Rice co-operatives want to sow coated rice straight into the field from the air, with a crew of two and a light truck. We need an agricultural seeding drone, a hexacopter with a tank and a granule spreader.

1. It carries 9 kg of seed and flies 10 minutes fully loaded on one charge.
2. Take-off mass stays under 25 kg, the limit of its legal class.
3. It spreads granules of 2 to 6 mm over a strip about 5 m wide, centred on its track, from a height of 3 to 4 m.
4. The seed stops within 1 second of the command, and by itself if the radio signal is lost.
5. It folds by hand, without tools, into 1.8 x 1.1 x 0.95 m. The four corners must then be clear, so that two people can step in and lift it by the landing gear.
6. Tank and spreader come off without tools for washing. So does whatever throws the seed, for calibration.
7. One pull from outside cuts the power to all rotors. The pilot stands behind the aircraft and must see a status light.
8. It works outdoors in light rain, wet fields and fertiliser dust.
9. A hard landing may bend the landing gear, but the bent piece must be changed in the field with hand tools.
10. Both sides must be ready to take the customers' 20 mm spray lances and pairs of 8 mm hoses.
11. We expect to build 150 a year, at a middle price. We are a machining and sheet-metal works. We can't make carbon-fibre laminate, and tooling money covers only a handful of moulds.

The designer's answer:

**What has to be lifted**

The class limit leaves 16 kg for the aircraft once 9 kg of seed is aboard. I set a budget of 15.75 kg ready to fly. Without carbon laminate, frame and tubes become aluminium, and the sum of my parts comes to about 18 kg, so 27 kg with seed. I size everything for 27 kg, or 265 N: 44 N a rotor in hover. For gusts and control I want twice that, and take 90 N as each rotor's peak.

Big, slow propellers save energy. With the rotors 750 mm from the centre, neighbours are also 750 apart. A 30-inch propeller (762 mm) would overlap the next one; 27-inch (686 mm) leaves 64 mm between tips. Six of them sweep 2.22 m², so the ideal hover power is 265^1.5 / √(2 × 1.2 × 2.22) = 1.9 kW. At 57 % overall efficiency that is 3.3 kW. Ten minutes take 550 Wh. Two packs of 355 Wh give 710 Wh, so 77 % is used. In series they give 44.4 V and a hover current of 74 A. In parallel it would be 149 A, over the 110 A rating of the one plug that must cut it all.

Torque goes with thrust. The rotor takes 3 N m at 90 N, so about 1.5 N m in hover, against the motor's rated 1.8. At 100 rpm/V a motor gives 0.095 N m per ampere, so its peak is about 31 A, against 35 A for the motor and 60 A for its controller. Direct drive needs no gearing. The 90 N take full packs and 4,400 rpm; at 44.4 V the motor reaches 4,170 rpm, which leaves about 81 N, still 1.8 times hover.

**Six arms that fold**

I point two arms straight sideways and four diagonally, which leaves nose and tail free for a long tank. Flying, the aircraft is 2,186 mm across the tips. With blades folded, the side rotors still span 1.59 m, so the side arms must fold. Folded upward they would stand over 1 m high. Swung level they would lie 87.5 mm from the folded diagonal arms, and a folded blade pair in its holder is 98 mm wide. So they fold down at a knuckle 345 mm out, and the motor hangs 135 mm above the ground.

The diagonal arms would fit the truck as they are. But their motors stand over the corners where the crew steps in. They swing 30° on posts between two plates until they lie fore and aft, within 140 mm of the centreline. This costs 0.15 m of length.

The arm tube is 7075, 30 x 0.8 mm. A 25 x 1 tube weighs about the same, but 30 x 0.8 is 44 % stiffer. At the root clamp's mouth, 529 mm from the rotor, bending is 90 × 0.529 = 47.6 N m, and with a section modulus of 522 mm³ the stress is 91 MPa. On the side arms a 6 mm wire hole, 452 mm from the rotor, raises it to about 95 MPa, and to some three times that at the hole's edge, still below 7075's yield of about 500. Fatigue at that edge, from gusts and many flights, has yet to be worked out. The pivot hole lies inside the clamp, where the block takes over the bending. The moment about the pivot is 52 N m. Two bushes 32 mm apart take 1.6 kN each if they carry it alone, or 25 MPa on their 8 x 8 mm.

A knob under the lower plate locks each diagonal arm. Its sleeve enters plate and root block like a dowel, at either end of the swing. Six turns draw it out, and the screw then follows a slot.

At the knuckle the pin lies 33 mm below the tube's axis, so lift presses the faces together. The moment is 36.5 N m, which puts about 1.1 kN on the pin if the faces bear at the tube's axis. The hand screw only holds up the outer arm, about 1 kg, when the rotors are still.

Root blocks, knuckles and motor mounts are milled from 6061, which suits 150 aircraft a year and our machines. All are slit clamps on round tube, so the tubes need only sawing and drilling. The plates are 1.5 mm sheet, laser-cut.

**Tank and landing gear**

The tank is rotationally moulded HDPE: one cheap tool, a body in one piece, no corrosion. It fills about half of its 0.86 x 0.32 x 0.27 m envelope, some 38 litres. That is more than 9 kg of rice needs, and it costs mass. Seed heaps under a filler, so each half has one. Four knob screws sit in hooks of the side plates: loosened, the tank still hangs, until it is lifted, slid 12 mm and lowered.

Splayed legs pass beside the tank to two skids, 640 mm apart. The skids are 28 x 1.5 mm tube with welded stubs, and two M4 bolts hold each skid to its legs. I estimate that they stay straight to a sink of 0.9 m/s landing tail first, and 0.7 m/s on one tip.

**From tank to swath**

A vaned disc of 180 mm at 1,200 rpm has a rim speed of 11 m/s. If 9 kg leaves in two minutes, the disc needs 0.075 × 0.09² × 126 = 0.08 N m. The agitator above the gate takes up to 1 N m through a 19:1 gearbox, another 0.05. The gear motor gives 0.16. A motor above the disc, on its axis, would stand in the seed, so it stands 64 mm aft and drives by a toothed belt.

A straight slide needs long guides in seed dust. A sector gate needs only a pivot, and the tube that holds the disc's bearings already offers one. The window is 23 mm wide, nearly four of the largest grains, and lies 20° round from the nose to centre the swath. The gate shuts into a sponge lip, so a caught grain doesn't hold it open. The servo turns 80° at 300°/s, in 0.27 s.

Housing, throat and disc guard are large thin shells in ASA, which stands sunlight, and they get the injection moulds. The dome is vacuum-formed. With the tank that makes five moulds. Smaller, fiddly pieces such as control box, funnel and clips are printed in nylon powder and need none.

**Wires, and putting it together**

Phase wires run inside the arms, with a loose coil beyond each joint: one turn for a swinging root, two for a knuckle. The packs' positive lead passes through a red plug in the dome's side; pulling it cuts all drives, and the dome can't lift until it is out. The spreader's cable runs down a leg to a sealed plug. Both circuit boards are to be varnished.

Assembly starts on the lower plate with speed controllers and power board. Arms are built aside and set on their posts; then come the upper plate, battery tray and landing gear. The spreader is built on the bench, screwed to the tank and hung with it. Dome, propellers and arming plug come last.

**Check against the brief**

1. Payload and 10 minutes: not shown yet. The sum is 550 of 710 Wh at 27 kg; with the usual fifth left in the packs that is 3 % to spare, and the 57 % efficiency is an estimate. A rotor's hover power must be measured and the packs sized by it; then to be flown.
2. Under 25 kg: missed. It is 27 kg with full seed. Inside the class it may load just under 7 kg. To carry 9 kg, the aircraft must lose a little over 2 kg before release: through a tank with slimmer ends, just big enough for 9 kg of heaped rice, smaller packs, and lighter plates and milled blocks. Whether that saves enough is still to be added up, and strength and flight time must then be worked out again. The model still has the tank, packs, plates and milled blocks that are too heavy.
3. Strip of 5 m: to be tested with granules of 2 and 6 mm, and the disc's speed and the window's angle set to suit. The tank's floor slopes only about 25° towards its ends, so whether the last seed runs out is also to be tested; if it doesn't, the floor must be made steeper.
4. Seed stop: met, 0.27 s for the gate and 0.13 s for the last seed's fall to the disc, of the 1 s allowed. Without a signal the gate shuts and the disc stops. If the 12 V supply itself fails, no spring closes the gate, so servo and driver board need a small reserve supply, which isn't in the model yet.
5. Folding: met, 1.54 x 0.95 x 0.82 m, all by knobs and by hand, corners clear. The blade holders are stowed under the dome, so it has to come off first.
6. Removal without tools: met. Tank and spreader have knob screws, the disc an R-clip.
7. Power cut: met. Status light: to be tested. The lamp on a side arm faces the tail; if its 1 W can't be seen in sunlight, a stronger lamp is needed.
8. Rain and dust: to be tested. The arm openings in the dome stay partly open as vents, and the plate below has drains.
9. Field repair: met, two bolts a skid, and one pinch screw more for a leg. On two of the legs the receiver's clip or the spreader cable's ties must be moved too. The sink speeds are to be tested.
10. Spray fittings: met, one lance clip and two hose clips on each side arm. The lance's grip in its 20 mm fork is to be tested.
11. Volume and tooling: met, with five moulds. Price: not costed.

One more weak spot is the antenna mast. A 10 x 1 mm tube, 146 mm long, would ring near 90 Hz even on a rigid arm. That is above the rotors' 73 Hz at full speed, but the blades' beat, 100 Hz in loaded hover, would fall through it as the tank empties. So the mast is a 16 x 1 mm tube, 4.6 times as stiff, and 126 mm long. With the twist of the arm below it counted, it rings near 180 Hz, above the beat's 147 Hz at full speed. Play at the arm's root isn't in that sum and would lower it, so the mast still needs a vibration test.

design.py (build123d, millimetres) builds the pieces and their assembly, and ends with product, the parts list, where each made piece names the folder of its shop programs. Its other words: bodies: what moves as one, the first standing still; joins: how the copies of a body hold; joints: a tree, each at 0 in the pose drawn; stops: copies that meet at the end of a range; loops: pins that close a linkage; couples: gears, screws, belts and cables; cables: drawn only; order: each copy with the way it comes from, and how far; show: about six seconds of the product at work; bends: pressed aside as the other moves; carries: the load of its use; yearly: how many are made in a year; spec: the ratings, loads, sizes and flows of such a product; drives: what moves each axis; tools: tool points with their payload; balances: it walks, flies, swims or balances; unit: two parts of one bought reducer or screw. Part 1 of 4:

FILE: design.py
"""Seeding hexacopter with a granule spreader. +x is the tail, -y the arm with the lamp."""
from bisect import bisect
from functools import cache
from math import acos, atan, copysign, cos, degrees, hypot, pi, radians, sin, sqrt, tan

from build123d import *


# ---- layout
ROTOR_R = 750  # centre to rotor
ARM_Z = 618  # height of the arms' axes
ARM_ANGLES = {k: 60 * k - 30 for k in range(1, 7)}
SWING = {1: -30, 3: 30, 4: -30, 6: 30}  # these arms swing between the plates until they lie fore and aft
SIDE_ARMS = (2, 5)  # these fold down at a knuckle
LAMP_ARM, BEACON_ARM = 5, 3
CLEAR = {3: 3.4, 4: 4.5, 5: 5.5}  # clearance holes, ISO 273
PITCH = {3: 0.5, 4: 0.7, 5: 0.8}
PILOT = 2.3  # for 2.9 tapping screws
LEAD_IN = 0.5
SHEET = 1.5

# ---- centre body
GAP = 40  # between the plates
FLOOR_Z, CEILING_Z = ARM_Z - GAP / 2, ARM_Z + GAP / 2
BELLY_Z, DECK_Z = FLOOR_Z - SHEET, CEILING_Z + SHEET
LOWER_R, UPPER_R = 248, 223
PIVOT_R, LOCK_R, LOCK_ANGLE = 175, 45, -30  # each arm's lock lies so far from its pivot
POST_D, PIVOT_POST_D, POST_THREAD, POST_CHAMFER = 8, 7.95, 11, 0.3
PIVOT_HOLE, SPIGOT_D, SPIGOT_L = 6, 5.97, 1.4  # the pivot posts stand in reamed holes of both plates
STOP_X = 34  # from the pivot: posts that stop a root block, flying and folded
TAB_R, TAB_W, TAB_BEND, TAB_LEG, TAB_HOLE = 225.8, 16, 4.5, 19, 10  # tabs that carry the dome
WINDOW_R, WINDOW_D = 80, 40  # cable windows
LIGHTENING = [(126, -30), (192, -52), (192, 52), (126, 30)]
CABLE_HOLES, CABLE_HOLE_D = [(-55, 206), (-55, -206)], 16  # they pass the leads' plugs
DRAINS, DRAIN_D = [(225, 0), (-225, 0)], 5  # for rain that comes in beside the arms
CLINCH_SHANK, CLINCH_BODY = 5.4, 7.9  # M4 clinch nuts

# ---- arms
TUBE_D, TUBE_WALL = 30, 0.8
SEAT_PLAY = 0.05
RING_R = 17.5
EAR_OUT, PINCH_OUT, EAR_HEAD, EAR_THREAD, SLIT = 11, 6.5, 5, 8, 1.5  # the pinch ear of every clamp
CORNER_R = 5.5  # milled inside corners
ROOT_BACK, ROOT_FRONT, ROOT_FLAT, ROOT_H = -12, 46, 16, GAP - 0.1
ROOT_LUG_BACK, ROOT_LUG_TOP, LOCK_THREAD = 30, 2, 15
ROOT_PINCH = (4, 34)
PIVOT_BUSH = (8, 10, 8)
SLEEVE_D, SLEEVE_L, SLEEVE_BORE, SLEEVE_FLANGE, SLEEVE_FLANGE_T = 8, 4, 5.2, 13, 2
SLEEVE_SEAT, SLEEVE_SEAT_DEPTH, LOCK_HOLE, ROOT_BORE = 8.1, 3, 8.3, 10.1
SHUTTER_R, SHUTTER_T, SHUTTER_W, SHUTTER_H, SHUTTER_RING = 230, 1.5, 56, 37, 9
LOCATE_Z, LOCATE_HOLE, LOCATE_HEAD, MOUNT_LOCATE, HINGE_LOCATE, HINGE_RIB = 21, 3.1, 6.2, -42, -22, 10  # M3 screws that set each clamp on its tube
TUBE_START = PIVOT_R + ROOT_BACK
MOUNT_BACK, MOUNT_FRONT, MOUNT_NECK, MOUNT_TOP, MOUNT_T, MOUNT_R = -50, -24, 18, 28, 6, 26
MOUNT_BLEND = 3  # radius between the plate's underside and the clamp
MOUNT_PINCH = (-44, -30)
MOUNT_OPENING, LEAD_X, LEAD_HOLE, LEAD_BORE = 16, 19, 10.5, 8.8
TUBE_END = ROTOR_R + MOUNT_FRONT
HINGE_R, HINGE_L, HINGE_DROP, HINGE_UNDER = 345, 36, 33, 18
HINGE_PINCH = (-29, -15)
HINGE_LUGS = [(-RING_R, -9.4), (1.1, 8.3)]  # two like halves interleave
HINGE_NOSE = HINGE_DROP - HINGE_UNDER  # meets the other half at 90 degrees
LUG_TOP, LUG_BOTTOM = -22, -43
LATCH_T, LATCH_W, LATCH_TOP, LATCH_Y, LATCH_Z = 8, 26, 35.5, 7, 29.5
FLANGED_BUSH_BORE = 6  # shaft diameter
FLANGED_BUSH_OD = 8  # housing bore
FLANGED_BUSH_L = 6  # length in all, flange included
FLANGED_BUSH_FLANGE = 12  # flange diameter
FLANGED_BUSH_T = 1  # flange thickness
FLANGED_BUSH_CH = 0.5  # length of the lead-in outside
PIN_D, PIN_HEAD, PIN_HEAD_T, PIN_GRIP, PIN_THREAD = 5.95, 10, 3, 2 * RING_R + 0.2, 9
TUBE_SETBACK = 1.5
LINER = (25.4, TUBE_D - 2 * TUBE_WALL - 0.1, 5, TUBE_D - 0.2)  # keeps the wires off the tubes' sawn edges
CONDUIT_D, CONDUIT_BORE, CONDUIT_ENDS = 13, 13.5, (-20, 70)  # carries the wires through a knuckle

# ---- fittings on the side arms
MAST_R, FOOT_L, FOOT_W, FOOT_TOP, FOOT_DEPTH = 298, 20, 20, 42, 20
STALK_D, STALK_WALL, STALK_SEAT, STALK_L, WIRE_HOLE = 16, 1, 16.1, 126, 6  # the mast rings above the blades' beat
ANTENNA_D, ANTENNA_H, CONE_D, CONE_H, CONE_SOCKET = 80, 14, 56, 26, 16
CLIP_WALL, CLIP_PLAY, CLIP_EAR, CLIP_HEAD = 3, 0.2, 9, 4
LAMP_R, LAMP_L, LAMP_H, LAMP_Z, LAMP_FACE, LENS_T = 527, 70, 46, 4, 30, 2
NOZZLE_CLIP_R, NOZZLE_CLIP_L = 652, 26
HOSE_CLIP_R, HOSE_CLIP_L = (480, 578), 14
BEACON_X, BEACON_D, BEACON_TOP, BEACON_H = -28, 56, -13, 42
HOLDER = [(-24, -12), (24, -12), (49, 68), (49, 96), (-49, 96), (-49, 68)]  # foam holder for a rotor's folded blades
HOLDER_T, HOLDER_SLOT, HOLDER_SLOT_Z, HOLDER_STOW, HOLDER_Z = 8, (80, 8.2), 83, 28, 14

# ---- motor 8114 and folding propeller 27 x 9
MOTOR_D, MOTOR_H, MOTOR_PCD, STATOR_D, STACK = 90, 47, 36, 81, 14
SLOTS, POLES = 36, 42
MOTOR_BEARINGS = (3, 25)  # 6901
HUB_PILOT, HUB_PCD, HUB_T, HUB_GAP, HUB_CAP_T, BRIDGE = 10, 23, 4, 9, 3, (20, 30, 2)
BLADE_PIVOT, BLADE_BOLT, BLADE_ROOT_T, PROP_D, PROP_PITCH = 20, 6, 6.4, 686, 229
BLADE = [(36, 17, 6, 0), (48, 20, 6, 0.1), (66, 32, 6, 0.45), (90, 46, 5.5, 0.85), (120, 54, 5, 1), (160, 53, 4.4, 1), (200, 48, 3.8, 1),
         (240, 42, 3.2, 1), (280, 34, 2.6, 1), (315, 25, 2, 1), (PROP_D / 2, 11, 1.2, 1)]  # radius, chord, thickness, share of the pitch angle

# ---- undercarriage
LEG_X, LEG_D, LEG_SPLAY, LEG_TOP_Z = 100, 22, 14, 571
SKID_Y, SKID_D, SKID_L, SKID_WALL = 320, 28, 772, 1.5
SKID_Z = SKID_D / 2
LEG_TOP_Y = SKID_Y - (LEG_TOP_Z - SKID_Z) * tan(radians(LEG_SPLAY))
LEG_REACH = (LEG_TOP_Z - SKID_Z) / cos(radians(LEG_SPLAY))  # leg's top to the skid's axis
LEG_L = 524
STUB_D, STUB_WALL, STUB_L, STUB_BOLT, STUB_FOOT = 25, 1.3, 97, 72, 7
LEG_INSERT_L = 32
SOCKET_L, SOCKET_R, SOCKET_W, SOCKET_FLANGE, SOCKET_FLANGE_T, SOCKET_PINCH = 42, 13.5, 28, 50, 4, -34
SOCKET_TOP = BELLY_Z - SHEET - LEG_TOP_Z
SAW_D, SAW_AT = 40, (29.5, -22)  # where the socket's slit runs out
SOCKET_BOLT_X, SOCKET_BOLT_Y = 19.5, 179
CROSS_D, CROSS_WALL, CROSS_SEAT, CROSS_Z, CROSS_L, CROSS_DEPTH = 18, 1, 18.1, 584, 364, 17
CHEEK_Y, CHEEK_FLANGE, CHEEK_LEG = 163.5, 260, 25
CHEEK_Z = BELLY_Z - 2 * SHEET  # where the side plate's bend starts
CHEEK = [(-212, 592), (-217, 576), (-168, 535), (-140, 499), (182, 499), (198, 528), (178, 558), (142, 592)]
CHEEK_SLOT = (-35, 548)
HOPPER_BOLTS = [(-134, 521), (164, 521)]
HOOK_LIFT, HOOK_SLIDE = 2.5, 12  # the hopper hangs in hooks on its loosened screws
HOOK = [(-4, -3), (4, -3), (4, HOOK_LIFT - 3), (HOOK_SLIDE - 3.5, HOOK_LIFT - 3), (HOOK_SLIDE - 3.5, -30), (HOOK_SLIDE + 3.5, -30), (HOOK_SLIDE + 3.5, HOOK_LIFT + 3), (-4, HOOK_LIFT + 3)]
BOSS_D, BOSS_L, BOSS_FLANGE_T, BOSS_THREAD, SIDE_BOSS, NECK_BOSS = 10, 11, 2.5, 11.5, 24, 16  # threaded bosses, spin-welded into the hopper, and their flanges
POD_L, POD_DOWN = 44, 98

# ---- dome and hopper: height, nose, tail, half width, fullness
DOME_R, DOME_Z, DOME_DRAFT, DOME_WALL, DOME_HOLE, NOTCH_W = 237, 600, 5, 1.2, 6, 34
NOTCH_TURN = 8.5  # a swinging arm's notch runs on so many degrees, and a shutter on the arm closes that part in flight
DOME = [*((DOME_Z + h, -(r := DOME_R - h * tan(radians(DOME_DRAFT))), r, r, 2) for h in (-30, 0, 35, 62, 72)),
        (715, -226, 217, 221, 2), (755, -213, 186, 200, 2), (790, -182, 138, 160, 2), (812, -133, 77, 105, 2), (822, -57, -7, 25, 2)]
HOPPER = [(298, -40, 40, 48, 2), (325, -82, 84, 68, 2), (360, -157, 163, 93, 2.2), (410, -264, 276, 128, 2.6), (455, -366, 383, 156, 3), (480, -414, 419, 165, 3.3),
          (505, -432, 427, 168, 3.5), (530, -430, 412, 167, 3.5), (552, -410, 380, 158, 3.5), (566, -372, 335, 136, 3.5), (572, -310, 275, 95, 3.5)]
HOPPER_WALL, HOPPER_FLAT, NECK_D, NECK_FLAT, NECK_Z = 2, CHEEK_Y - BOSS_FLANGE_T, 114, 55, 278
SEAM_Z, SEAM_H, SEAM_OUT = 505, 1.5, 0.3  # a bead round the hopper's widest section
FILLERS = (-320, 320)  # seed heaps under a filler, so each half of the hopper has one
FILLER_D, FILLER_FOOT, FILLER_TOP, FILLER_THREAD, FILLER_PITCH, FILLER_PLAY, GASKET_SQUEEZE = 100, 576, 592, 12, 6, 0.8, 0.3
SEAL_T, GASKET_T, CAP_T = 3, 2, 3
SEAL_GAP, NECK_GASKET_T = 2 * SEAL_T / 3, 4  # sponge is squeezed by a third
LEDGE_Z, LEDGE_BORE = NECK_Z - 2 * NECK_GASKET_T / 3, 2 * (NECK_FLAT - HOPPER_WALL - 1)

# ---- electrics
BOARD_T, BOARD_HOLE, POWER_BOARD_R, STANDOFF_R, STANDOFF_H = 1.6, 3.2, 50, 48, 10
XT60_PITCH, XT60_SETBACK, XT60_H, QS8_PITCH, INLET_X, INLET_PITCH = 7.2, 7.65, 8.2, 13, 18, 14
PLUG_GRIP = 0.02  # a side, in every socket
AUX_OUTLETS = [(-4, 28), (-22, 20)]
ESC_R, ESC, ESC_SCREWS, ESC_LEADS = 105, (66, 38, 18), (-25, 25), (112, 8)
BULLET_D, BULLET_IN, BULLET_OUT, BULLET_R = 3.5, 6, 8, (119, 105, 112)
COIL_R, COIL_PITCH, COIL_LEAD = 12.5, 28, 22  # spare wire in the arms
COIL_AT = HINGE_R + CONDUIT_ENDS[1] + COIL_LEAD
LEAD_CLIP_R, BUNDLE_Y, BUNDLE_D = 147, -8.5, 7.1  # a clamp grips each motor's leads between plugs and pivot
PACK = (190, 76, 65)
TRAY_L, TRAY_W, TRAY_LIP, TRAY_POST, MAT_T = 190, 154, 12, (74, 86), 3
TRAY_Z = DECK_Z + GAP
PACK_Z = TRAY_Z + SHEET + MAT_T
STRAP_X = 42
CONTROLLER, PAD_T, PORT_PITCH, PORT, PLUG_OUT = (70, 58, 17, 5), 3, 10, (3, 8, 5), 5
FEED_PORT, LEAD_PORT = (6, 10.2, 5.2), (6, 12, 8)  # XT30 for battery voltage, and the spreader's power plug: neither fits a signal socket
MODULES = {"Power module": ((0, 104), (48, 32, 14)), "Spreader regulator": ((-105, 58), (60, 36, 18)),
           "Bus hub": ((-98, -56), (46, 38, 12, 3)), "Telemetry radio": ((0, -106), (50, 36, 16, 1))}  # place; length, width, height, ports at each end
REGULATOR_PORTS = {"Power module": {"5 V feed": (-1, 0, FEED_PORT), "5 V out": (1, 0, PORT)},
                   "Spreader regulator": {"12 V feed": (1, 0.6, FEED_PORT), "signals in": (1, -0.6, PORT), "spreader": (-1, 0.5, LEAD_PORT)}}  # end, slot, size
POWER_SOCKET_X, POWER_SOCKET_Y, POWER_SOCKET_EARS, POWER_PLUG_END = 140, 25, 17, 36
POWER_Z, ARMING_R, ARMING_ANGLE, ARMING_HOLE = 6.5, 206, 73, 30  # the arming plug is pushed in and pulled from outside the dome
DRIVER_BOARD, DRIVER_HOLES = (31, 80), [(-10.5, 35.5), (10.5, -35.5)]
DRIVER_INLET, DRIVER_OUTLET_X = (4, DRIVER_BOARD[1] / 2 - 1), 1 - DRIVER_BOARD[0] / 2  # mouths of its sockets
DRIVER_OUTLETS, VH_PITCH = {"motor": -29, "servo": -17, "sensor": -5}, 3.96
SPREADER_CABLE_D, TIES = 5.5, (90, 230)

# ---- spreader
SHAFT_X, DISC_MOTOR_X, SERVO_X = 46, 110, -24
WALL, INSIDE_R, DRAFT, SKIRT_DRAFT = 2.2, 0.6, 1, 0.6
CASE_PLAN = (-76, 76, 58, 131, 40, 18)  # nose: x, half width, radius; tail: likewise
CASE_Z, SHELF_Z, SHELF_T, CASE_TOP, LID_T = 122, 141, WALL, 225, 3
COLUMNS, COLUMN_L = [(-52, 42), (-52, -42), (116, 29), (116, -29)], 80
RIB_X, RIB_Z = 85, (150, 162, 174, 186)
COLLAR_D, COLLAR_TOP, THROAT_BORE, NECK_PLAY, COLLAR_DRAIN = 121.8, 306, 118.4, 2.4, 3
COLLAR_STEP_Z, COLLAR_STEP_D, COLLAR_RIB = 268, 124.4, (69, 2.6, 280)  # the rib's end, width and top
TAIL_SCREW_Z, NOSE_SCREW_Z = 293, 299  # unlike, so that the spreader goes on one way round only
VISOR_RIBS, VISOR_RIB = (-14, 0, 14), (150, 1.8, 8)  # end, width and height
VISOR_X, VISOR_W, VISOR_H, VISOR_START, SHUT_OFF = 168, 60, 15, CASE_PLAN[3] + 1.5, 5
BOX_X, BOX_L, BOX_W, BOX_Z, BOX_TOP, BAR_W, BAR_T = -159, 38, 30, 160, 280, 22, 7
DUCT_W, DUCT_Z, DUCT_EAR, DUCT_EAR_ANGLE, STAY_EAR = 24, (166, 222), (28, 12, 3), 15, 64  # the ears' reach, height and thickness
BOX_SCREWS = [(BOX_X + x, z) for x in (-11, 11) for z in (275.5, 164)]
BOX_ROOM = (BOX_X - BOX_L / 2 + WALL, BOX_X + BOX_L / 2 - WALL, BOX_Z + 8, BOX_TOP - 9)
LID_Y, LID_LIP, LID_STOP = BOX_W / 2 + SEAL_GAP, 8, 6
BAR_SCREW_X, DRIVER_Y, DRIVER_Z, PLUG_Z = BOX_X + 6, -8, 210, 260
GATE_Z, GATE_PLAY, GATE_R, GATE_TURN, CRANK, CRANK_ANGLE = 167.5, 0.3, 44, 80, 43, 50
LINK_T, LINK_SLEEVE, CRANK_PIN_D, CRANK_PIN_L = 4, (3.1, 4.2, 5), 4.2, 6
SEAT_Z = GATE_Z + SHEET + GATE_PLAY
OUTLET = (18, 41, 163, 238)  # the gate's window, radii and angles: it lies 20 degrees round from the nose, which centres the swath
GATE_SECTOR, CHUTE, LIP_T = (10, GATE_R, OUTLET[2] - 1, 250), (OUTLET[0], GATE_R + 0.4, 146, 243), 6  # the gate shuts one degree into a sponge lip
LIP_Z = SEAT_Z - LIP_T
MOUTH_X, MOUTH_R, SEAT_R, FUNNEL_WAIST = 43, 40, 46.5, (202, 56, 48)  # height and half axes; the wall stands 13 clear of the agitator
CARTRIDGE_D, CARTRIDGE_FLANGE, CARTRIDGE_LIP, CARTRIDGE_TOP = 28, 33, 18, 192
SHAFT_D, SHAFT_Z, SHAFT_TOP, SHAFT_COLLAR, SHAFT_FLAT, CLIP_HOLE, PINION_D, PINION_FLAT = 8, 74, 168, 11, 3, 2.2, 4, 1.5
DISC_BEARINGS, BEARING_D, BEARING_SEAT, BEARING_W = (142.5, 154.5), 22, 22.03, 7  # 608
GEARBOX_Z, GEARBOX_L, GEARBOX_RATIO, GEARBOX_THREAD = 162, 22, 19, 8  # the agitator turns at 63 rpm, its tips at 0.16 m/s
AGITATOR_Z, AGITATOR_R, AGITATOR_W, AGITATOR_TIP, AGITATOR_FLAT = CARTRIDGE_TOP + 0.5, 20, 13, 12, 2.5
GEARBOX_TOP, CARRIER_Z, CARRIER_D, CARRIER_T = AGITATOR_Z + SHEET - 0.2, GEARBOX_Z + GEARBOX_L / 2, 14, 3
PULLEY_Z, PULLEY_D, PULLEY_FLANGE, SET_SCREW_Z = 124, 18.6, 22, 12.5  # GT2, 30 teeth
SERVO_Z, SERVO_LEAD_Y, SERVO_HOLES = 153, -26, [(x, y) for x in (-34.85, 14.65) for y in (-5, 5)]
GEAR_MOTOR_D, GEAR_MOTOR_L, GEAR_MOTOR_PCD, GEAR_SHAFT_D, GEAR_SHAFT_FLAT, BELT_SET = 32, 70, 26, 6, 2.5, 1.5
SENSOR_X, SENSOR_Z, SENSOR_BOSS, SENSOR_D = -27, 205, -54, 12
DISC_D, DISC_Z, DISC_T, VANES, VANE_H, DISC_HUB, CLIP_Z = 180, 88, 2.5, 6, 20, 16, 81
GUARD_R, GUARD_FROM, GUARD_Z, GUARD_TIP = 97, 35, 74, 52
GUARD_DRAIN = (-62, 0)

UP, DOWN = (Align.CENTER, Align.CENTER, Align.MIN), (Align.CENTER, Align.CENTER, Align.MAX)
CUT = Mode.SUBTRACT


def polar(r, angle, x=0):
    return x + r * cos(radians(angle)), r * sin(radians(angle))


def four(x, y):
    return [(x, y), (-x, y), (-x, -y), (x, -y)]


def on_root(k, x, y, swung=0):
    """Where a point of that arm's root block lies on the plates."""
    return tuple((Vector(x, y).rotate(Axis.Z, swung) + Vector(PIVOT_R, 0)).rotate(Axis.Z, ARM_ANGLES[k]))[:2]


STOP_OFFSET = RING_R + EAR_OUT + POST_D / 2
LOCK = polar(LOCK_R, LOCK_ANGLE)
STOP_POSTS = [on_root(k, STOP_X, -copysign(STOP_OFFSET, turn)) for k, turn in SWING.items()] + [on_root(k, STOP_X, copysign(STOP_OFFSET, turn), turn) for k, turn in SWING.items()]
LEG_POSTS = four(LEG_X + SOCKET_BOLT_X, SOCKET_BOLT_Y) + four(LEG_X - SOCKET_BOLT_X, SOCKET_BOLT_Y)
PIVOTS = [polar(PIVOT_R, a) for a in ARM_ANGLES.values()]
LOCKS = [on_root(k, *LOCK) for k in ARM_ANGLES] + [on_root(k, *LOCK, turn) for k, turn in SWING.items()]  # flying, then folded
LEAD_CLIPS = [on_root(k, LEAD_CLIP_R - PIVOT_R, BUNDLE_Y) for k in ARM_ANGLES]
WINDOWS = [polar(WINDOW_R, a - 30) for a in ARM_ANGLES.values()]
STANDOFFS = [polar(STANDOFF_R, a) for a in (0, 120, 240)]
ESC_HOLES = [tuple(Vector(ESC_R, s).rotate(Axis.Z, a - 30))[:2] for a in ARM_ANGLES.values() for s in ESC_SCREWS]
POWER_SOCKETS = [*(Pos(POWER_SOCKET_X, s * POWER_SOCKET_Y, DECK_Z) for s in (1, -1)), Rot(0, 0, ARMING_ANGLE) * Pos(ARMING_R, 0, DECK_Z)]
ARMING = POWER_SOCKETS[2]
POWER_SOCKET_HOLES = [tuple((p * Pos(0, e * POWER_SOCKET_EARS)).position)[:2] for p in POWER_SOCKETS for e in (1, -1)]
MOTOR_HOLES = [polar(MOTOR_PCD / 2, a) for a in range(45, 360, 90)]
HUB_HOLES = [(0, HUB_PCD / 2), (0, -HUB_PCD / 2)]
BLADE_HOLES = [(BLADE_PIVOT, 0), (-BLADE_PIVOT, 0)]
GEAR_MOTOR_HOLES = [polar(GEAR_MOTOR_PCD / 2, a) for a in range(15, 360, 90)]  # a key reaches each past belt and pulley
SEAT_POSTS = [polar(46, -24), polar(54, 210), polar(47, 37)]  # the first and the last stop the gate, 2 degrees past the servo's travel
CRANK_PIN = polar(CRANK, CRANK_ANGLE)


# ---------------------------------------------------------------- features
def rod(d, length, at=(0, 0, 0), along=(0, 0, 1), mode=Mode.ADD):
    with Locations(Plane(at, z_dir=along)):
        Cylinder(d / 2, length, align=UP, mode=mode)


def drill(d, depth, at=(0, 0, 0), along=(0, 0, 1)):
    rod(d, depth, at, along, CUT)


def block(x0, x1, y0, y1, z0, z1, mode=Mode.ADD):
    with Locations((x0, y0, z0)):
        Box(x1 - x0, y1 - y0, z1 - z0, align=Align.MIN, mode=mode)


def lead_in(d, at, along):
    with Locations(Plane(at, z_dir=along)):
        Cone(d / 2 + LEAD_IN, d / 2 - LEAD_IN, 2 * LEAD_IN, align=UP, mode=CUT)


def holes(d, places):
    with Locations(*places):
        Circle(d / 2, mode=CUT)


def patch(x0, x1, y0, y1, r=0, mode=Mode.ADD):
    with Locations(((x0 + x1) / 2, (y0 + y1) / 2)):
        RectangleRounded(x1 - x0, y1 - y0, r, mode=mode) if r else Rectangle(x1 - x0, y1 - y0, mode=mode)


def figure(points, r=0):
    """A closed outline through the points, with its corners rounded."""
    if sum(a[0] * b[1] - a[1] * b[0] for a, b in zip(points, points[1:] + points[:1])) < 0:
        points = points[::-1]
    face = Face(Wire.make_polygon(points))
    return face.fillet_2d(r, face.vertices()) if r else face


def sector(r0, r1, angle):
    """Part of a ring, centred on -x."""
    with BuildSketch() as s:
        Circle(r1)
        Circle(r0, mode=CUT)
        add(figure([(0, 0), polar(2 * r1, 180 - angle / 2), polar(2 * r1, 180 + angle / 2)]), mode=Mode.INTERSECT)
    return s.sketch


def fan(r0, r1, first, last):
    """Part of a ring, between two angles."""
    return Rot(0, 0, (first + last) / 2 - 180) * sector(r0, r1, last - first)


def widened(sketch, amount):
    return Face(sketch.wire().offset_2d(amount, Kind.INTERSECTION))


def turned(points, mode=Mode.ADD):
    revolve(Plane.XZ * figure(points), Axis.Z, mode=mode)


def flange(place, width, leg, radius=SHEET, angle=90):
    """A bend and its leg, rising from a sheet's edge that runs along the place's y."""
    side = Plane.XZ.offset(-width / 2)
    spot = lambda r, a, run=0: side.from_local_coords((r * sin(radians(a)) + run * cos(radians(a)), radius + SHEET - r * cos(radians(a)) + run * sin(radians(a))))
    out = radius + SHEET
    corners = [spot(out, angle), spot(out, angle, leg), spot(radius, angle, leg), spot(radius, angle)]
    edges = [Edge.make_three_point_arc(spot(r, 0), spot(r, angle / 2), spot(r, angle)) for r in (radius, out)]
    edges += [Edge.make_line(a, b) for a, b in [*zip(corners, corners[1:]), (spot(radius, 0), spot(out, 0))]]
    add(place * Solid.extrude(Face(Wire(edges)), (0, -width, 0)))


def row_at(rows, z):
    """The row at height z, on curves through the given rows that never overshoot them."""
    k = min(max(bisect([r[0] for r in rows], z) - 1, 0), len(rows) - 2)
    rates = [[(v - u) / (b[0] - a[0]) for u, v in zip(a, b)] for a, b in zip(rows, rows[1:])]
    slopes = [rates[0], *([2 * p * q / (p + q) if p * q > 0 else 0 for p, q in zip(a, b)] for a, b in zip(rates, rates[1:])), [1.6 * v for v in rates[-1]]]
    h = rows[k + 1][0] - rows[k][0]
    t = (z - rows[k][0]) / h
    return [(1 + 2 * t) * (1 - t) ** 2 * a + t * (1 - t) ** 2 * h * p + t * t * (3 - 2 * t) * b + t * t * (t - 1) * h * q for a, b, p, q in zip(rows[k], rows[k + 1], slopes[k], slopes[k + 1])]


def oval(z, nose, tail, half, fullness):
    """A level section of dome or hopper."""
    points = []
    for a in range(0, 360, 10):
        u, v = polar(1, a)
        size = (abs(u) ** fullness + abs(v) ** fullness) ** (-1 / fullness)
        points.append(Vector((tail - nose) / 2 + (tail + nose) / 2 * u * size, half * v * size, z))
    return Wire([Edge.make_spline(points, periodic=True, parameters=list(range(37)))])


def shell_body(rows, wall=0.0, count=26):
    """A smooth solid through level sections; with wall, the room inside it."""
    heights = [rows[0][0] + (rows[-1][0] - wall - rows[0][0]) * k / 500 for k in range(501)]
    fine, run = [(z, *row_at(rows, z + wall * k / 500)[2:4]) for k, z in enumerate(heights)], [0]
    for a, b in zip(fine, fine[1:]):
        run.append(run[-1] + hypot(b[0] - a[0], (b[1] - a[1]) / 3, b[2] - a[2]))
    wires = []
    for i in range(count):
        z = heights[min(bisect(run, run[-1] * i / (count - 1) + 1e-9) - 1, 500)]
        near = [(row_at(rows, z + wall * sin(radians(a))), wall * cos(radians(a))) for a in range(-90, 91, 5)]
        nose, tail, half = (min(abs(r[j]) - inset for r, inset in near) if j != 2 else min(r[j] - inset for r, inset in near) for j in (1, 2, 3))
        wires.append(oval(z, nose, tail, half, row_at(rows, z)[4]))
    return Solid.make_loft(wires)


def clamp_outline(ring, *lugs, flip=False):
    """End view of a tube clamp: ring, pinch ear and lugs, with the cutter's radius between them."""
    with BuildSketch() as s:
        Circle(ring)
        patch(0, ring + EAR_OUT, *((-EAR_THREAD, EAR_HEAD) if flip else (-EAR_HEAD, EAR_THREAD)), r=1)
        for lug in lugs:
            patch(*lug)
        fillet([v for v in s.vertices() if abs(hypot(v.X, v.Y) - ring) < 1e-4 and abs(v.Y) > 1 or flip and (v.center() - Vector(ring, -EAR_THREAD)).length < 1e-4], CORNER_R)
    return s.sketch


def tube_seat(x0, x1, screws, side=-1):
    """Bore, slit and M4 pinch screws of a clamp on the 30 mm arm tube; the heads lie on that side."""
    drill(TUBE_D + SEAT_PLAY, x1 - x0, (x0, 0, 0), (1, 0, 0))
    block(x0, x1, 0, RING_R + EAR_OUT, -SLIT / 2, SLIT / 2, CUT)
    for x in screws:
        drill(CLEAR[4], EAR_HEAD, (x, RING_R + PINCH_OUT, 0), (0, 0, side))
        drill(4, EAR_THREAD + 1, (x, RING_R + PINCH_OUT, 0), (0, 0, -side))


def clip_ring(tube, length):
    """Ring, ear, slit and screw hole of a printed clip round a tube along x."""
    ring = tube / 2 + CLIP_WALL
    rod(2 * ring, length, (-length / 2, 0, 0), (1, 0, 0))
    block(-6, 6, -ring - CLIP_EAR, 0, -10, CLIP_HEAD)
    drill(tube + CLIP_PLAY, length, (-length / 2, 0, 0), (1, 0, 0))
    block(-length / 2, length / 2, -ring - CLIP_EAR, 0, -SLIT / 2, SLIT / 2, CUT)
    drill(3.2, CLIP_HEAD, (0, -ring - CLIP_EAR / 2, 0))
    drill(PILOT, 10, (0, -ring - CLIP_EAR / 2, 0), (0, 0, -1))


# ---------------------------------------------------------------- centre body
def lower_plate_outline():
    with BuildSketch() as s:
        Circle(LOWER_R)
        holes(CLEAR[4], STOP_POSTS + LEG_POSTS)
        for k, turn in SWING.items():  # a loosened lock screw runs in this slot
            SlotArc(Edge.make_three_point_arc(*(on_root(k, *LOCK, turn * t) for t in (0, 0.5, 1))), CLEAR[5], mode=CUT)
        holes(LOCK_HOLE, LOCKS)
        holes(CLEAR[3], STANDOFFS + ESC_HOLES + LEAD_CLIPS)
        holes(CABLE_HOLE_D, CABLE_HOLES)
        holes(DRAIN_D, DRAINS)
    return s.sketch


def pivot_holes():
    for x, y in PIVOTS:
        drill(PIVOT_HOLE, SHEET, (x, y, 0))


def make_lower_plate():
    with BuildPart() as plate:
        extrude(lower_plate_outline(), SHEET)
        pivot_holes()
    return plate.part


def upper_plate_outline(tab_end):
    with BuildSketch() as s:
        Circle(UPPER_R)
        with PolarLocations(tab_end / 2, 6, 30):
            Rectangle(tab_end, TAB_W)
        holes(CLEAR[4], STOP_POSTS + LEG_POSTS + four(*TRAY_POST))
        holes(CLEAR[3], POWER_SOCKET_HOLES)
        holes(WINDOW_D, WINDOWS)
        for a in range(60, 360, 60):
            add(Rot(0, 0, a) * Pos(-4, 0) * figure(LIGHTENING, 14), mode=CUT)
    return s.sketch


TAB_FACE = Pos(TAB_R, 0, SHEET + TAB_BEND) * Rot(0, 90 - DOME_DRAFT, 0) * Pos(-TAB_HOLE, 0, TAB_BEND)  # inner face at the hole, z outward


def make_upper_plate():
    with BuildPart() as plate:
        extrude(upper_plate_outline(TAB_R), SHEET)
        pivot_holes()
        for a in ARM_ANGLES.values():
            flange(Rot(0, 0, a) * Pos(TAB_R, 0), TAB_W, TAB_LEG, TAB_BEND, 90 + DOME_DRAFT)
            with Locations(Rot(0, 0, a) * TAB_FACE):
                Cylinder(CLINCH_SHANK / 2, 3 * SHEET, mode=CUT)
    return plate.part


def post_threads(z0, z1):
    drill(4, POST_THREAD, (0, 0, z0))
    drill(4, POST_THREAD, (0, 0, z1), (0, 0, -1))
    drill(4 - PITCH[4], z1 - z0, (0, 0, z0))


def make_post():
    with BuildPart() as post:
        rod(POST_D, GAP)
        chamfer(post.edges().filter_by(GeomType.CIRCLE), POST_CHAMFER)
        post_threads(0, GAP)
    return post.part


PIVOT_END = [(SPIGOT_D / 2 - POST_CHAMFER, SPIGOT_L), (SPIGOT_D / 2, SPIGOT_L - POST_CHAMFER), (SPIGOT_D / 2, 0), (PIVOT_POST_D / 2 - 0.15, 0), (PIVOT_POST_D / 2, -0.4)]  # from a shoulder


def make_pivot_post():
    with BuildPart() as post:
        turned([(0, GAP + SPIGOT_L), *((r, GAP + z) for r, z in PIVOT_END), *((r, -z) for r, z in PIVOT_END[::-1]), (0, -SPIGOT_L)])
        post_threads(-SPIGOT_L, GAP + SPIGOT_L)
    return post.part


def dome_room():
    return shell_body([(DOME[0][0] - 5, *row_at(DOME, DOME[0][0] - 5)[1:]), *DOME[1:]], DOME_WALL)


NOTCHES = {k: sorted({a, a + copysign(NOTCH_TURN, SWING[k])} if k in SWING else {a}) for k, a in ARM_ANGLES.items()}  # first and last angle of each
ARMING_MOUTH = ARMING * Pos(DOME_R - ARMING_R, 0, POWER_Z) * Rot(0, -90, 0)  # z inward


def make_dome():
    with BuildPart() as dome:
        add(shell_body(DOME))
        add(dome_room(), mode=CUT)
        split(bisect_by=Plane.XY.offset(DOME_Z))
        for k, angles in NOTCHES.items():
            for a in angles:
                with BuildSketch(Plane.YZ.rotated((0, 0, a))):
                    with Locations((0, ARM_Z - NOTCH_W)):
                        SlotCenterToCenter(2 * NOTCH_W, NOTCH_W, rotation=90)
                extrude(amount=LOWER_R, mode=CUT)
            if k in SWING:
                extrude(Pos(0, 0, BELLY_Z) * fan(PIVOT_R, LOWER_R, *angles), ARM_Z + NOTCH_W / 2 - BELLY_Z, mode=CUT)
            with Locations(Pos(0, 0, CEILING_Z) * Rot(0, 0, ARM_ANGLES[k]) * TAB_FACE):
                Cylinder(DOME_HOLE / 2, 16, mode=CUT)
        with Locations(ARMING_MOUTH):
            Cylinder(ARMING_HOLE / 2, 24, mode=CUT)
    return dome.part


def make_dome_seal():  # 3 mm neoprene sponge, squeezed to 2 by the dome's rim between the arms, whose notches stay open as vents
    with BuildPart() as seal:
        rod(2 * DOME_R + 8, SEAL_T)
        drill(2 * DOME_R - 12, SEAL_T)
    return seal.part


def tray_outline(length):
    with BuildSketch() as s:
        Rectangle(length, TRAY_W)
        for x in (-TRAY_POST[0], TRAY_POST[0]):
            patch(x - 10, x + 10, -TRAY_POST[1] - 8, TRAY_POST[1] + 8, 7)
        with GridLocations(58, PACK[1], 3, 2):
            RectangleRounded(44, 50, 8, mode=CUT)
        holes(CLEAR[4], four(*TRAY_POST))
    return s.sketch


def make_battery_tray():
    with BuildPart() as tray:
        extrude(tray_outline(TRAY_L), SHEET)
        for a in (0, 180):
            flange(Rot(0, 0, a) * Pos(TRAY_L / 2, 0), TRAY_W, TRAY_LIP)
    return tray.part


def make_battery_mat():
    with BuildPart() as mat:
        with BuildSketch():
            RectangleRounded(TRAY_L, TRAY_W - 2, 6)
        extrude(amount=MAT_T)
    return mat.part


def make_damping_pad():
    with BuildPart() as pad:
        with BuildSketch():
            RectangleRounded(*CONTROLLER[:2], 4)
            RectangleRounded(CONTROLLER[0] - 24, CONTROLLER[1] - 24, 4, mode=CUT)
        extrude(amount=PAD_T)
    return pad.part


def make_power_board():
    with BuildPart() as board:
        with BuildSketch():
            add(figure([polar(POWER_BOARD_R / cos(radians(30)), a) for a in range(0, 360, 60)], 6))
            holes(BOARD_HOLE, STANDOFFS)
            holes(4.4, [(INLET_X, s * INLET_PITCH / 2) for s in (1, -1)])
            with PolarLocations(POWER_BOARD_R - XT60_SETBACK, 6, 30), GridLocations(0, XT60_PITCH, 1, 2):
                Circle(1.35, mode=CUT)
        extrude(amount=BOARD_T)
    return board.part


# ---------------------------------------------------------------- arms
def root_outline(lug=False):
    return clamp_outline(RING_R, (-ROOT_FLAT / 2, ROOT_FLAT / 2, -ROOT_H / 2, ROOT_H / 2), *[(-RING_R - EAR_OUT, 0, -ROOT_H / 2, ROOT_LUG_TOP)] * lug)


def make_root_block():  # the lock lies in a lug beside the tube, which stays whole where it bends most
    with BuildPart() as root:
        extrude(Plane.YZ.offset(ROOT_BACK) * root_outline(), ROOT_LUG_BACK - ROOT_BACK)
        extrude(Plane.YZ.offset(ROOT_LUG_BACK) * root_outline(lug=True), ROOT_FRONT - ROOT_LUG_BACK)
        tube_seat(ROOT_BACK, ROOT_FRONT, ROOT_PINCH)
        lead_in(TUBE_D + SEAT_PLAY, (ROOT_FRONT, 0, 0), (-1, 0, 0))
        drill(PIVOT_BUSH[1], GAP, (0, 0, -GAP / 2))
        for d, depth in ((SLEEVE_SEAT, SLEEVE_SEAT_DEPTH), (5, LOCK_THREAD), (5 - PITCH[5], ROOT_H)):
            drill(d, depth, (*LOCK, -ROOT_H / 2))
    return root.part


SLEEVE_PROFILE = [(SLEEVE_D / 2 - LEAD_IN, SLEEVE_L), (SLEEVE_D / 2, SLEEVE_L - LEAD_IN), (SLEEVE_D / 2, 0), (SLEEVE_FLANGE / 2, 0), (SLEEVE_FLANGE / 2, -SLEEVE_FLANGE_T)]


def make_root_sleeve():  # dowels a root block to the lower plate, flying or folded, and its flange clamps the two
    with BuildPart() as sleeve:
        turned([(SLEEVE_BORE / 2, SLEEVE_L), *SLEEVE_PROFILE, (SLEEVE_BORE / 2, -SLEEVE_FLANGE_T)])
    return sleeve.part


def make_arm_shutter():  # closes the dome's notch beside a swinging arm in flight
    with BuildPart() as shutter:
        with BuildSketch():
            with Locations((-PIVOT_R, 0)):
                Circle(SHUTTER_R)
                Circle(SHUTTER_R - SHUTTER_T, mode=CUT)
            patch(0, SHUTTER_R, 0, SHUTTER_W, mode=Mode.INTERSECT)
        extrude(amount=SHUTTER_H / 2, both=True)
        rod(TUBE_D + CLIP_PLAY + 2 * SHUTTER_T, SHUTTER_RING, (ROOT_FRONT, 0, 0), (1, 0, 0))
        drill(TUBE_D + CLIP_PLAY, 2 * SHUTTER_RING, (ROOT_FRONT, 0, 0), (1, 0, 0))
    return shutter.part


def tube(d, wall, length, bores=()):
    """A tube along x; bores are (diameter, x, the side the drill comes from, depth)."""
    with BuildPart() as piece:
        with BuildSketch(Plane.YZ):
            Circle(d / 2)
            Circle(d / 2 - wall, mode=CUT)
        extrude(amount=length)
        for size, x, side, depth in bores:
            drill(size, depth, Vector(x, 0, 0) + Vector(side) * d / 2, -Vector(side))
    return piece.part


PIVOT_BORE, SIDE_START = (ROOT_BORE, -ROOT_BACK, (0, 0, 1), TUBE_D), HINGE_R + TUBE_SETBACK  # the pivot bushes reach through this bore, and pin the tube
from_above = lambda d, x: (d, x, (0, 0, 1), 5)  # lift presses this side of the tube together
TUBES = {"swing_tube": (TUBE_D, TUBE_WALL, TUBE_END - TUBE_START, [PIVOT_BORE, from_above(LOCATE_HOLE, ROTOR_R + MOUNT_LOCATE - TUBE_START)]),
         "stub_tube": (TUBE_D, TUBE_WALL, HINGE_R - TUBE_SETBACK - TUBE_START, [PIVOT_BORE, from_above(WIRE_HOLE, MAST_R - TUBE_START), from_above(LOCATE_HOLE, HINGE_R + HINGE_LOCATE - TUBE_START)]),
         "side_tube": (TUBE_D, TUBE_WALL, TUBE_END - SIDE_START,
                       [(WIRE_HOLE, LAMP_R - SIDE_START, (0, 1, 0), 5), *(from_above(LOCATE_HOLE, r - SIDE_START) for r in (HINGE_R - HINGE_LOCATE, ROTOR_R + MOUNT_LOCATE))]),
         "leg": (LEG_D, TUBE_WALL, LEG_L, [(CLEAR[4], LEG_REACH - STUB_BOLT, (0, 0, 1), LEG_D)]),
         "cross_tube": (CROSS_D, CROSS_WALL, CROSS_L, []),
         "mast_stalk": (STALK_D, STALK_WALL, STALK_L, []),
         "skid": (SKID_D, SKID_WALL, SKID_L, [])}


def make_swing_tube():
    return tube(*TUBES["swing_tube"])


def make_stub_tube():
    return tube(*TUBES["stub_tube"])


def make_side_tube():
    return tube(*TUBES["side_tube"])


def hinge_outline(latch=False, bottom=-HINGE_UNDER):
    return clamp_outline(RING_R, (-RING_R, RING_R, bottom, 0), (-LATCH_W / 2, LATCH_W / 2, 0, LATCH_TOP, 4) if latch else (-HINGE_RIB / 2, HINGE_RIB / 2, 0, LOCATE_Z), flip=True)


def lug_outline():
    face = figure([(-HINGE_L, -HINGE_UNDER), (0, -HINGE_UNDER), (0, LUG_TOP), (7, LUG_TOP), (HINGE_NOSE, -HINGE_DROP - 2), (HINGE_NOSE, LUG_BOTTOM), (-8, LUG_BOTTOM), (-HINGE_L, -HINGE_UNDER - 1)])
    return face.fillet_2d(3, [v for v in face.vertices() if abs(v.Y - LUG_BOTTOM) < 1e-6])


def make_hinge_half():  # lift presses the two faces together above the pin
    with BuildPart() as half:
        extrude(Plane.YZ * hinge_outline(), -HINGE_L)
        extrude(Plane.YZ * hinge_outline(latch=True), -LATCH_T)
        for y0, y1 in HINGE_LUGS:
            extrude(Plane.XZ.offset(-y1) * lug_outline(), y1 - y0)
        tube_seat(-HINGE_L, 0, HINGE_PINCH, side=1)
        lead_in(TUBE_D + SEAT_PLAY, (-HINGE_L, 0, 0), (1, 0, 0))
        drill(FLANGED_BUSH_OD, 2 * RING_R, (0, -RING_R, -HINGE_DROP), (0, 1, 0))
        drill(4, LATCH_T, (0, LATCH_Y, LATCH_Z), (-1, 0, 0))
        drill(CLEAR[4], LATCH_T, (0, -LATCH_Y, LATCH_Z), (-1, 0, 0))
        drill(3, LOCATE_Z, (HINGE_LOCATE, 0, 0))
    return half.part


PIN_PROFILE = [(2, -PIN_GRIP - PIN_THREAD), (2.5, -PIN_GRIP - PIN_THREAD + 0.5), (2.5, -PIN_GRIP), (PIN_D / 2 - 0.15, -PIN_GRIP), (PIN_D / 2, 0.4 - PIN_GRIP),
               (PIN_D / 2, 0), (PIN_HEAD / 2, 0), (PIN_HEAD / 2, PIN_HEAD_T)]
PIN_RELIEF = (3.8, 1.5)


def make_hinge_pin():
    with BuildPart() as pin:
        turned([(0, PIN_PROFILE[0][1]), *PIN_PROFILE, (0, PIN_HEAD_T)])
        r, w = PIN_RELIEF[0] / 2, PIN_RELIEF[1]
        turned([(r, -PIN_GRIP), (4, -PIN_GRIP), (4, -PIN_GRIP - w), (r, -PIN_GRIP - w)], CUT)
    return pin.part


def mount_outline():
    return clamp_outline(RING_R, (-MOUNT_NECK / 2, MOUNT_NECK / 2, 0, MOUNT_TOP))


def mount_plate():
    with BuildSketch() as s:
        Circle(MOUNT_R)
        patch(MOUNT_BACK - 2, 0, -MOUNT_NECK / 2 - 1, MOUNT_NECK / 2 + 1)
        fillet([v for v in s.vertices() if MOUNT_BACK < v.X < 0], CORNER_R)
    return s.sketch


def make_motor_mount():
    with BuildPart() as mount:
        with BuildSketch(Plane.XY.offset(MOUNT_TOP)):
            add(mount_plate())
            patch(2 * MOUNT_BACK, MOUNT_FRONT, -MOUNT_R, MOUNT_R, mode=CUT)
            holes(CLEAR[4], MOTOR_HOLES)
            holes(MOUNT_OPENING, [(0, 0)])
            holes(LEAD_HOLE, [(LEAD_X, 0)])
        extrude(amount=-MOUNT_T - MOUNT_BLEND)
        with BuildSketch(Plane.XZ):
            patch(MOUNT_FRONT, 2 * MOUNT_R, 0, MOUNT_TOP - MOUNT_T, r=MOUNT_BLEND)
        extrude(amount=2 * MOUNT_R, both=True, mode=CUT)
        extrude(Plane.YZ.offset(MOUNT_BACK) * mount_outline(), MOUNT_FRONT - MOUNT_BACK)
        tube_seat(MOUNT_BACK, MOUNT_FRONT, MOUNT_PINCH)
        lead_in(TUBE_D + SEAT_PLAY, (MOUNT_BACK, 0, 0), (1, 0, 0))
        drill(3, LOCATE_Z, (MOUNT_LOCATE, 0, 0))
        drill(LOCATE_HEAD, MOUNT_TOP, (MOUNT_LOCATE, 0, LOCATE_Z))
    return mount.part


def hub_outline():
    face = figure([(36, 0), (0, 24), (-36, 0), (0, -24)])
    face = face.fillet_2d(20, [v for v in face.vertices() if abs(v.X) < 1e-6])
    return face.fillet_2d(9, [v for v in face.vertices() if abs(v.Y) < 1e-6])


def make_propeller_hub():  # the bridge stops each blade at 90 degrees
    with BuildPart() as hub:
        extrude(hub_outline(), HUB_T)
        with BuildSketch():
            RectangleRounded(*BRIDGE)
        extrude(amount=HUB_T + HUB_GAP)
        for d, places in ((HUB_PILOT, [(0, 0)]), (CLEAR[3], HUB_HOLES), (BLADE_BOLT, BLADE_HOLES)):
            with Locations(*places):
                Hole(d / 2)
    return hub.part


def make_hub_cap():
    with BuildPart() as cap:
        with BuildSketch():
            add(hub_outline())
            holes(CLEAR[3], HUB_HOLES)
            holes(BLADE_BOLT + 0.2, BLADE_HOLES)
            holes(HUB_PILOT, [(0, 0)])
        extrude(amount=HUB_CAP_T)
    return cap.part


# ---------------------------------------------------------------- fittings
def foot_outline():
    return clamp_outline(RING_R, (-FOOT_W / 2, FOOT_W / 2, 0, FOOT_TOP, 2))


def make_mast_foot():
    with BuildPart() as foot:
        extrude(Plane.YZ * foot_outline(), FOOT_L / 2, both=True)
        tube_seat(-FOOT_L / 2, FOOT_L / 2, [0])
        lead_in(TUBE_D + SEAT_PLAY, (-FOOT_L / 2, 0, 0), (1, 0, 0))
        drill(STALK_SEAT, FOOT_DEPTH, (0, 0, FOOT_TOP - FOOT_DEPTH))
        drill(WIRE_HOLE, FOOT_TOP)
    return foot.part


def make_mast_stalk():
    return tube(*TUBES["mast_stalk"])


def make_antenna_seat():
    with BuildPart() as seat:
        with BuildSketch(Plane.XZ):
            with BuildLine():
                RadiusArc((STALK_D / 2 + 2, 0), (CONE_D / 2, CONE_H - 2), 40)
                Polyline((CONE_D / 2, CONE_H - 2), (CONE_D / 2, CONE_H), (0, CONE_H), (0, 0), (STALK_D / 2 + 2, 0))
            make_face()
        revolve()
        drill(STALK_D + 0.2, CONE_SOCKET)
        drill(WIRE_HOLE, CONE_H)
    return seat.part


LAMP_FRONT = Plane((0, LAMP_FACE, LAMP_Z), x_dir=(1, 0, 0), z_dir=(0, -1, 0))  # z into the housing


def make_lamp_housing():
    with BuildPart() as housing:
        with BuildSketch(LAMP_FRONT):
            RectangleRounded(LAMP_L, LAMP_H, 3)
        extrude(amount=LAMP_FACE - 6)
        clip_ring(TUBE_D, LAMP_L)
        for rim, depth in ((3, LENS_T), (5, 10)):
            with BuildSketch(LAMP_FRONT):
                RectangleRounded(LAMP_L - 2 * rim, LAMP_H - 2 * rim, 2)
            extrude(amount=depth, mode=CUT)
        drill(WIRE_HOLE, LAMP_FACE, along=(0, 1, 0))
    return housing.part


def make_lamp_lens():
    with BuildPart() as lens:
        with BuildSketch():
            RectangleRounded(LAMP_L - 6.4, LAMP_H - 6.4, 2)
        extrude(amount=LENS_T)
    return lens.part


def make_nozzle_clip():  # its fork is empty, and fits a 20 mm spray lance
    with BuildPart() as clip:
        with BuildSketch(Plane.YZ):
            patch(-14, 20, -66, 26, 8)
            patch(-32, 0, -39, -33, 2)
            patch(-40, 0, -66, -57, 2)
            holes(20, [(-9, -48)])
            patch(-10, 16, -34, -19, 4, CUT)
            patch(5, 16, -62, -37, 4, CUT)
        extrude(amount=NOZZLE_CLIP_L / 2, both=True)
        clip_ring(TUBE_D, NOZZLE_CLIP_L)
    return clip.part


def make_hose_clip():  # its eyes are empty, and fit two spray hoses
    with BuildPart() as clip:
        with BuildSketch(Plane.YZ):
            patch(-7, 7, -40, 0)
            patch(-19, 19, -55, -30, 11)
            holes(9, [(-8, -43), (8, -43)])
        extrude(amount=HOSE_CLIP_L / 2, both=True)
        clip_ring(TUBE_D, HOSE_CLIP_L)
    return clip.part


def make_blade_holder():  # slides over the tips of two folded blades and snaps onto their arm; in flight its slit grips a post of the tray
    with BuildPart() as holder:
        with BuildSketch():
            add(figure(HOLDER, 6))
            Circle(TUBE_D / 2 - 0.5, mode=CUT)
            patch(-12, 12, -TUBE_D, 0, mode=CUT)
            SlotCenterPoint((0, HOLDER_STOW / 2 + 1), (0, HOLDER_STOW + 2), POST_D - 1, mode=CUT)
            with Locations((0, HOLDER_SLOT_Z)):
                SlotOverall(*HOLDER_SLOT, mode=CUT)
            add(figure([(-14, 43), (14, 43), (29, 70), (-29, 70)], 5), mode=CUT)
        extrude(amount=HOLDER_T)
    return holder.part


def make_receiver_pod():
    with BuildPart() as pod:
        with BuildSketch(Plane.YZ):
            patch(-8, 27, -17, 17, 6)
        extrude(amount=POD_L / 2, both=True)
        fillet(pod.edges().filter_by(Plane.YZ), 2)
        clip_ring(LEG_D, POD_L)
        block(-POD_L / 2, POD_L / 2 - 4, 14, 24.4, -12.2, 12.2, CUT)
        drill(3, 4, (POD_L / 2 - 4, 19, 0), (1, 0, 0))  # drain
    return pod.part


# ---------------------------------------------------------------- undercarriage
LEVEL = Rot(-LEG_SPLAY, 0, 0)  # the aircraft's axes, seen from a leg's
SOCKET_IN, SOCKET_OUT = -SOCKET_W / 2 * cos(radians(LEG_SPLAY)), 12


def level(x, y, z):
    return (LEVEL * Pos(x, y, z)).position


SOCKET_END = Plane((0, 0, 0), x_dir=(0, 1, 0), z_dir=(0, 0, -1))
SOCKET_LIP = [tuple(level(0, y, SOCKET_TOP - drop))[1:] for y, drop in ((SOCKET_OUT, SOCKET_FLANGE_T), (SOCKET_OUT, 0), (SOCKET_IN, 0), (SOCKET_IN, SOCKET_FLANGE_T))]  # side views
SOCKET_HEAD = [(-SOCKET_W / 2, 0), (SOCKET_R + EAR_OUT + 0.5, 0), (SOCKET_R + EAR_OUT + 0.5, 2), *SOCKET_LIP[1:3]]

def make_leg_socket():
    with BuildPart() as socket:
        extrude(SOCKET_END * clamp_outline(SOCKET_R), SOCKET_L)
        extrude(Plane.YZ * figure(SOCKET_HEAD), SOCKET_W / 2, both=True)
        extrude(Plane.YZ * figure(SOCKET_LIP), SOCKET_FLANGE / 2, both=True)
        drill(LEG_D + SEAT_PLAY, SOCKET_L, along=(0, 0, -1))
        lead_in(LEG_D + SEAT_PLAY, (0, 0, -SOCKET_L), (0, 0, 1))
        with BuildSketch(Plane.YZ):
            with Locations((SAW_AT[0], SAW_AT[1] - SOCKET_L / 2)):
                SlotCenterToCenter(SOCKET_L, SAW_D, rotation=90)
        extrude(amount=SLIT / 2, both=True, mode=CUT)
        drill(CLEAR[4], EAR_HEAD, (0, SOCKET_R + PINCH_OUT, SOCKET_PINCH), (-1, 0, 0))
        drill(4, EAR_THREAD, (0, SOCKET_R + PINCH_OUT, SOCKET_PINCH), (1, 0, 0))
        drill(CROSS_SEAT, CROSS_DEPTH, level(0, SOCKET_IN, CROSS_Z - LEG_TOP_Z), level(0, 1, 0))
        with Locations(Plane(level(0, SOCKET_IN + CROSS_DEPTH, CROSS_Z - LEG_TOP_Z), z_dir=level(0, 1, 0))):  # the drill's point
            Cone(CROSS_D / 2, 0, CROSS_D / 2 / tan(radians(59)), align=UP, mode=CUT)
        for x in (-SOCKET_BOLT_X, SOCKET_BOLT_X):
            drill(CLEAR[4], SOCKET_FLANGE_T, level(x, SOCKET_BOLT_Y - LEG_TOP_Y, SOCKET_TOP), level(0, 0, -1))
    return socket.part


def side_plate_outline(top=0):
    """The side plate seen from outside, with the start of its bend on y = 0."""
    with BuildSketch() as s:
        add(figure(CHEEK, 8))
        patch(-CHEEK_FLANGE / 2, CHEEK_FLANGE / 2, CROSS_Z, CHEEK_Z + top)
        with Locations(*HOPPER_BOLTS):
            add(figure(HOOK, 1), mode=CUT)
        with Locations(CHEEK_SLOT):
            SlotOverall(44, 10, mode=CUT)
        for x in (-LEG_X, LEG_X):  # the cross tubes' windows run through the bend
            patch(x - 10, x + 10, CROSS_Z - 10, CHEEK_Z + 8, 2, CUT)
    return Pos(0, -CHEEK_Z) * s.sketch


FLANGE_HOLES = [*((CLEAR[4], x, y - CHEEK_Y) for x, y in LEG_POSTS if y > 0), (9, 0, PIVOT_R - CHEEK_Y)]  # the last clears a pivot screw's head
BEND_K = 0.38
BEND_RUN = pi / 2 * (1 + BEND_K) * SHEET  # sheet in a square bend of one thickness' radius


def make_left_side_plate():
    with BuildPart() as plate:
        extrude(side_plate_outline(), SHEET)
        flange(Rot(0, 0, 90), CHEEK_FLANGE, CHEEK_LEG)
        with BuildSketch(Plane.XZ):
            for x in (-LEG_X, LEG_X):
                patch(x - 10, x + 10, -5, 2 * SHEET + 8 - BEND_RUN, 2)
            for d, x, y in FLANGE_HOLES:
                with Locations((x, y)):
                    Circle(d / 2)
        extrude(amount=-2 * SHEET, mode=CUT)
    return plate.part


def make_right_side_plate():
    with BuildPart() as plate:
        add(make_left_side_plate())
        mirror(about=Plane.YZ, mode=Mode.REPLACE)
    return plate.part


def make_cross_tube():
    return tube(*TUBES["cross_tube"])


def make_leg():
    return tube(*TUBES["leg"])


def make_leg_insert():  # the stub's bolt clamps through it
    with BuildPart() as insert:
        rod(LEG_D - 2 * TUBE_WALL - 0.3, LEG_INSERT_L, along=(-1, 0, 0))
        chamfer(insert.edges().sort_by(Axis.X)[0], 1)
        rod(LEG_D - 0.4, 1.5, along=(1, 0, 0))
        drill(14, 12, (1.5, 0, 0), (-1, 0, 0))
        drill(CLEAR[4] + 0.3, LEG_D, (LEG_REACH - STUB_BOLT - LEG_L, 0, -LEG_D / 2))
    return insert.part


def make_skid():
    return tube(*TUBES["skid"])


def make_skid_stub():  # the skid's axis is z
    with BuildPart() as stub:
        add(Pos(STUB_FOOT, 0) * tube(STUB_D, STUB_WALL, STUB_L - STUB_FOOT))
        Hole(SKID_D / 2, STUB_D)
        with Locations((STUB_BOLT, 0)):
            Hole(CLEAR[4] / 2, STUB_D)
    return stub.part


# ---------------------------------------------------------------- hopper
def filler_thread(x, z, half_turns, play=0.0, mode=Mode.ADD):
    """The filler's coarse thread, rising from that height."""
    r = FILLER_D / 2
    crest = r + 2 + FILLER_PLAY * bool(play)
    section = Plane.XZ * figure([(r - 0.5, -1.4 - play), (crest, -0.5 - play), (crest, 0.5 + play), (r - 0.5, 1.4 + play)])
    half = Solid.sweep(section, Edge.make_helix(FILLER_PITCH, FILLER_PITCH / 2, r), is_frenet=True)
    for k in half_turns:
        add(Pos(x, 0, z + k * FILLER_PITCH / 2) * Rot(0, 0, 180 * k) * half, mode=mode)


def hopper_form(wall=0.0, past=0):
    """The hopper's outside with its three necks; with wall, its inside."""
    with BuildPart() as form:
        add(shell_body(HOPPER, wall))
        if not wall:
            _, nose, tail, half, fullness = row_at(HOPPER, SEAM_Z)
            extrude(Face(oval(SEAM_Z, SEAM_OUT - nose, tail + SEAM_OUT, half + SEAM_OUT, fullness)), SEAM_H / 2, both=True)
        Box(1000, 2 * (HOPPER_FLAT - wall), 1400, mode=Mode.INTERSECT)  # flats behind the side plates
        with BuildSketch(Plane.XY.offset(NECK_Z - past)):
            Circle(NECK_D / 2 - wall)
            Rectangle(2 * (NECK_FLAT - wall), NECK_D, mode=Mode.INTERSECT)
        extrude(amount=50 + past)
        r, foot, top = FILLER_D / 2 - wall, FILLER_FOOT - wall * tan(radians(22.5)), FILLER_TOP + past
        for x in FILLERS:
            add(Pos(x, 0) * Solid.revolve(Plane.XZ * figure([(0, top), (r, top), (r, foot), (r + 20, foot - 20), (r + 20, foot - 40), (0, foot - 40)]), 360, Axis.Z))
            if not wall:
                filler_thread(x, FILLER_TOP - FILLER_THREAD, range(3))
    return form.part


HOPPER_NUTS = [Pos(x, s * HOPPER_FLAT, z) * Rot(-90 * s, 0, 0) for s in (1, -1) for x, z in HOPPER_BOLTS]
NECK_NUTS = [Rot(0, 0, a) * Pos(NECK_FLAT, 0, z) * Rot(0, 90, 0) for a, z in ((0, TAIL_SCREW_Z), (180, NOSE_SCREW_Z))]


def make_hopper():
    with BuildPart() as hopper:
        add(hopper_form())
        add(hopper_form(HOPPER_WALL, past=1), mode=CUT)
        with Locations(*HOPPER_NUTS, *NECK_NUTS):
            Cylinder(BOSS_D / 2, 3 * HOPPER_WALL, mode=CUT)
    return hopper.part


def make_neck_gasket():  # closed-cell sponge on the throat's ledge; the hopper's rim squeezes it
    with BuildPart() as gasket:
        rod(NECK_D + NECK_PLAY - 0.2, NECK_GASKET_T)
        drill(LEDGE_BORE, NECK_GASKET_T)
    return gasket.part


def make_cap_gasket():
    with BuildPart() as gasket:
        rod(FILLER_D + 2 * FILLER_PLAY, GASKET_T)  # tight in the cap
        drill(FILLER_D - 14, GASKET_T)
    return gasket.part
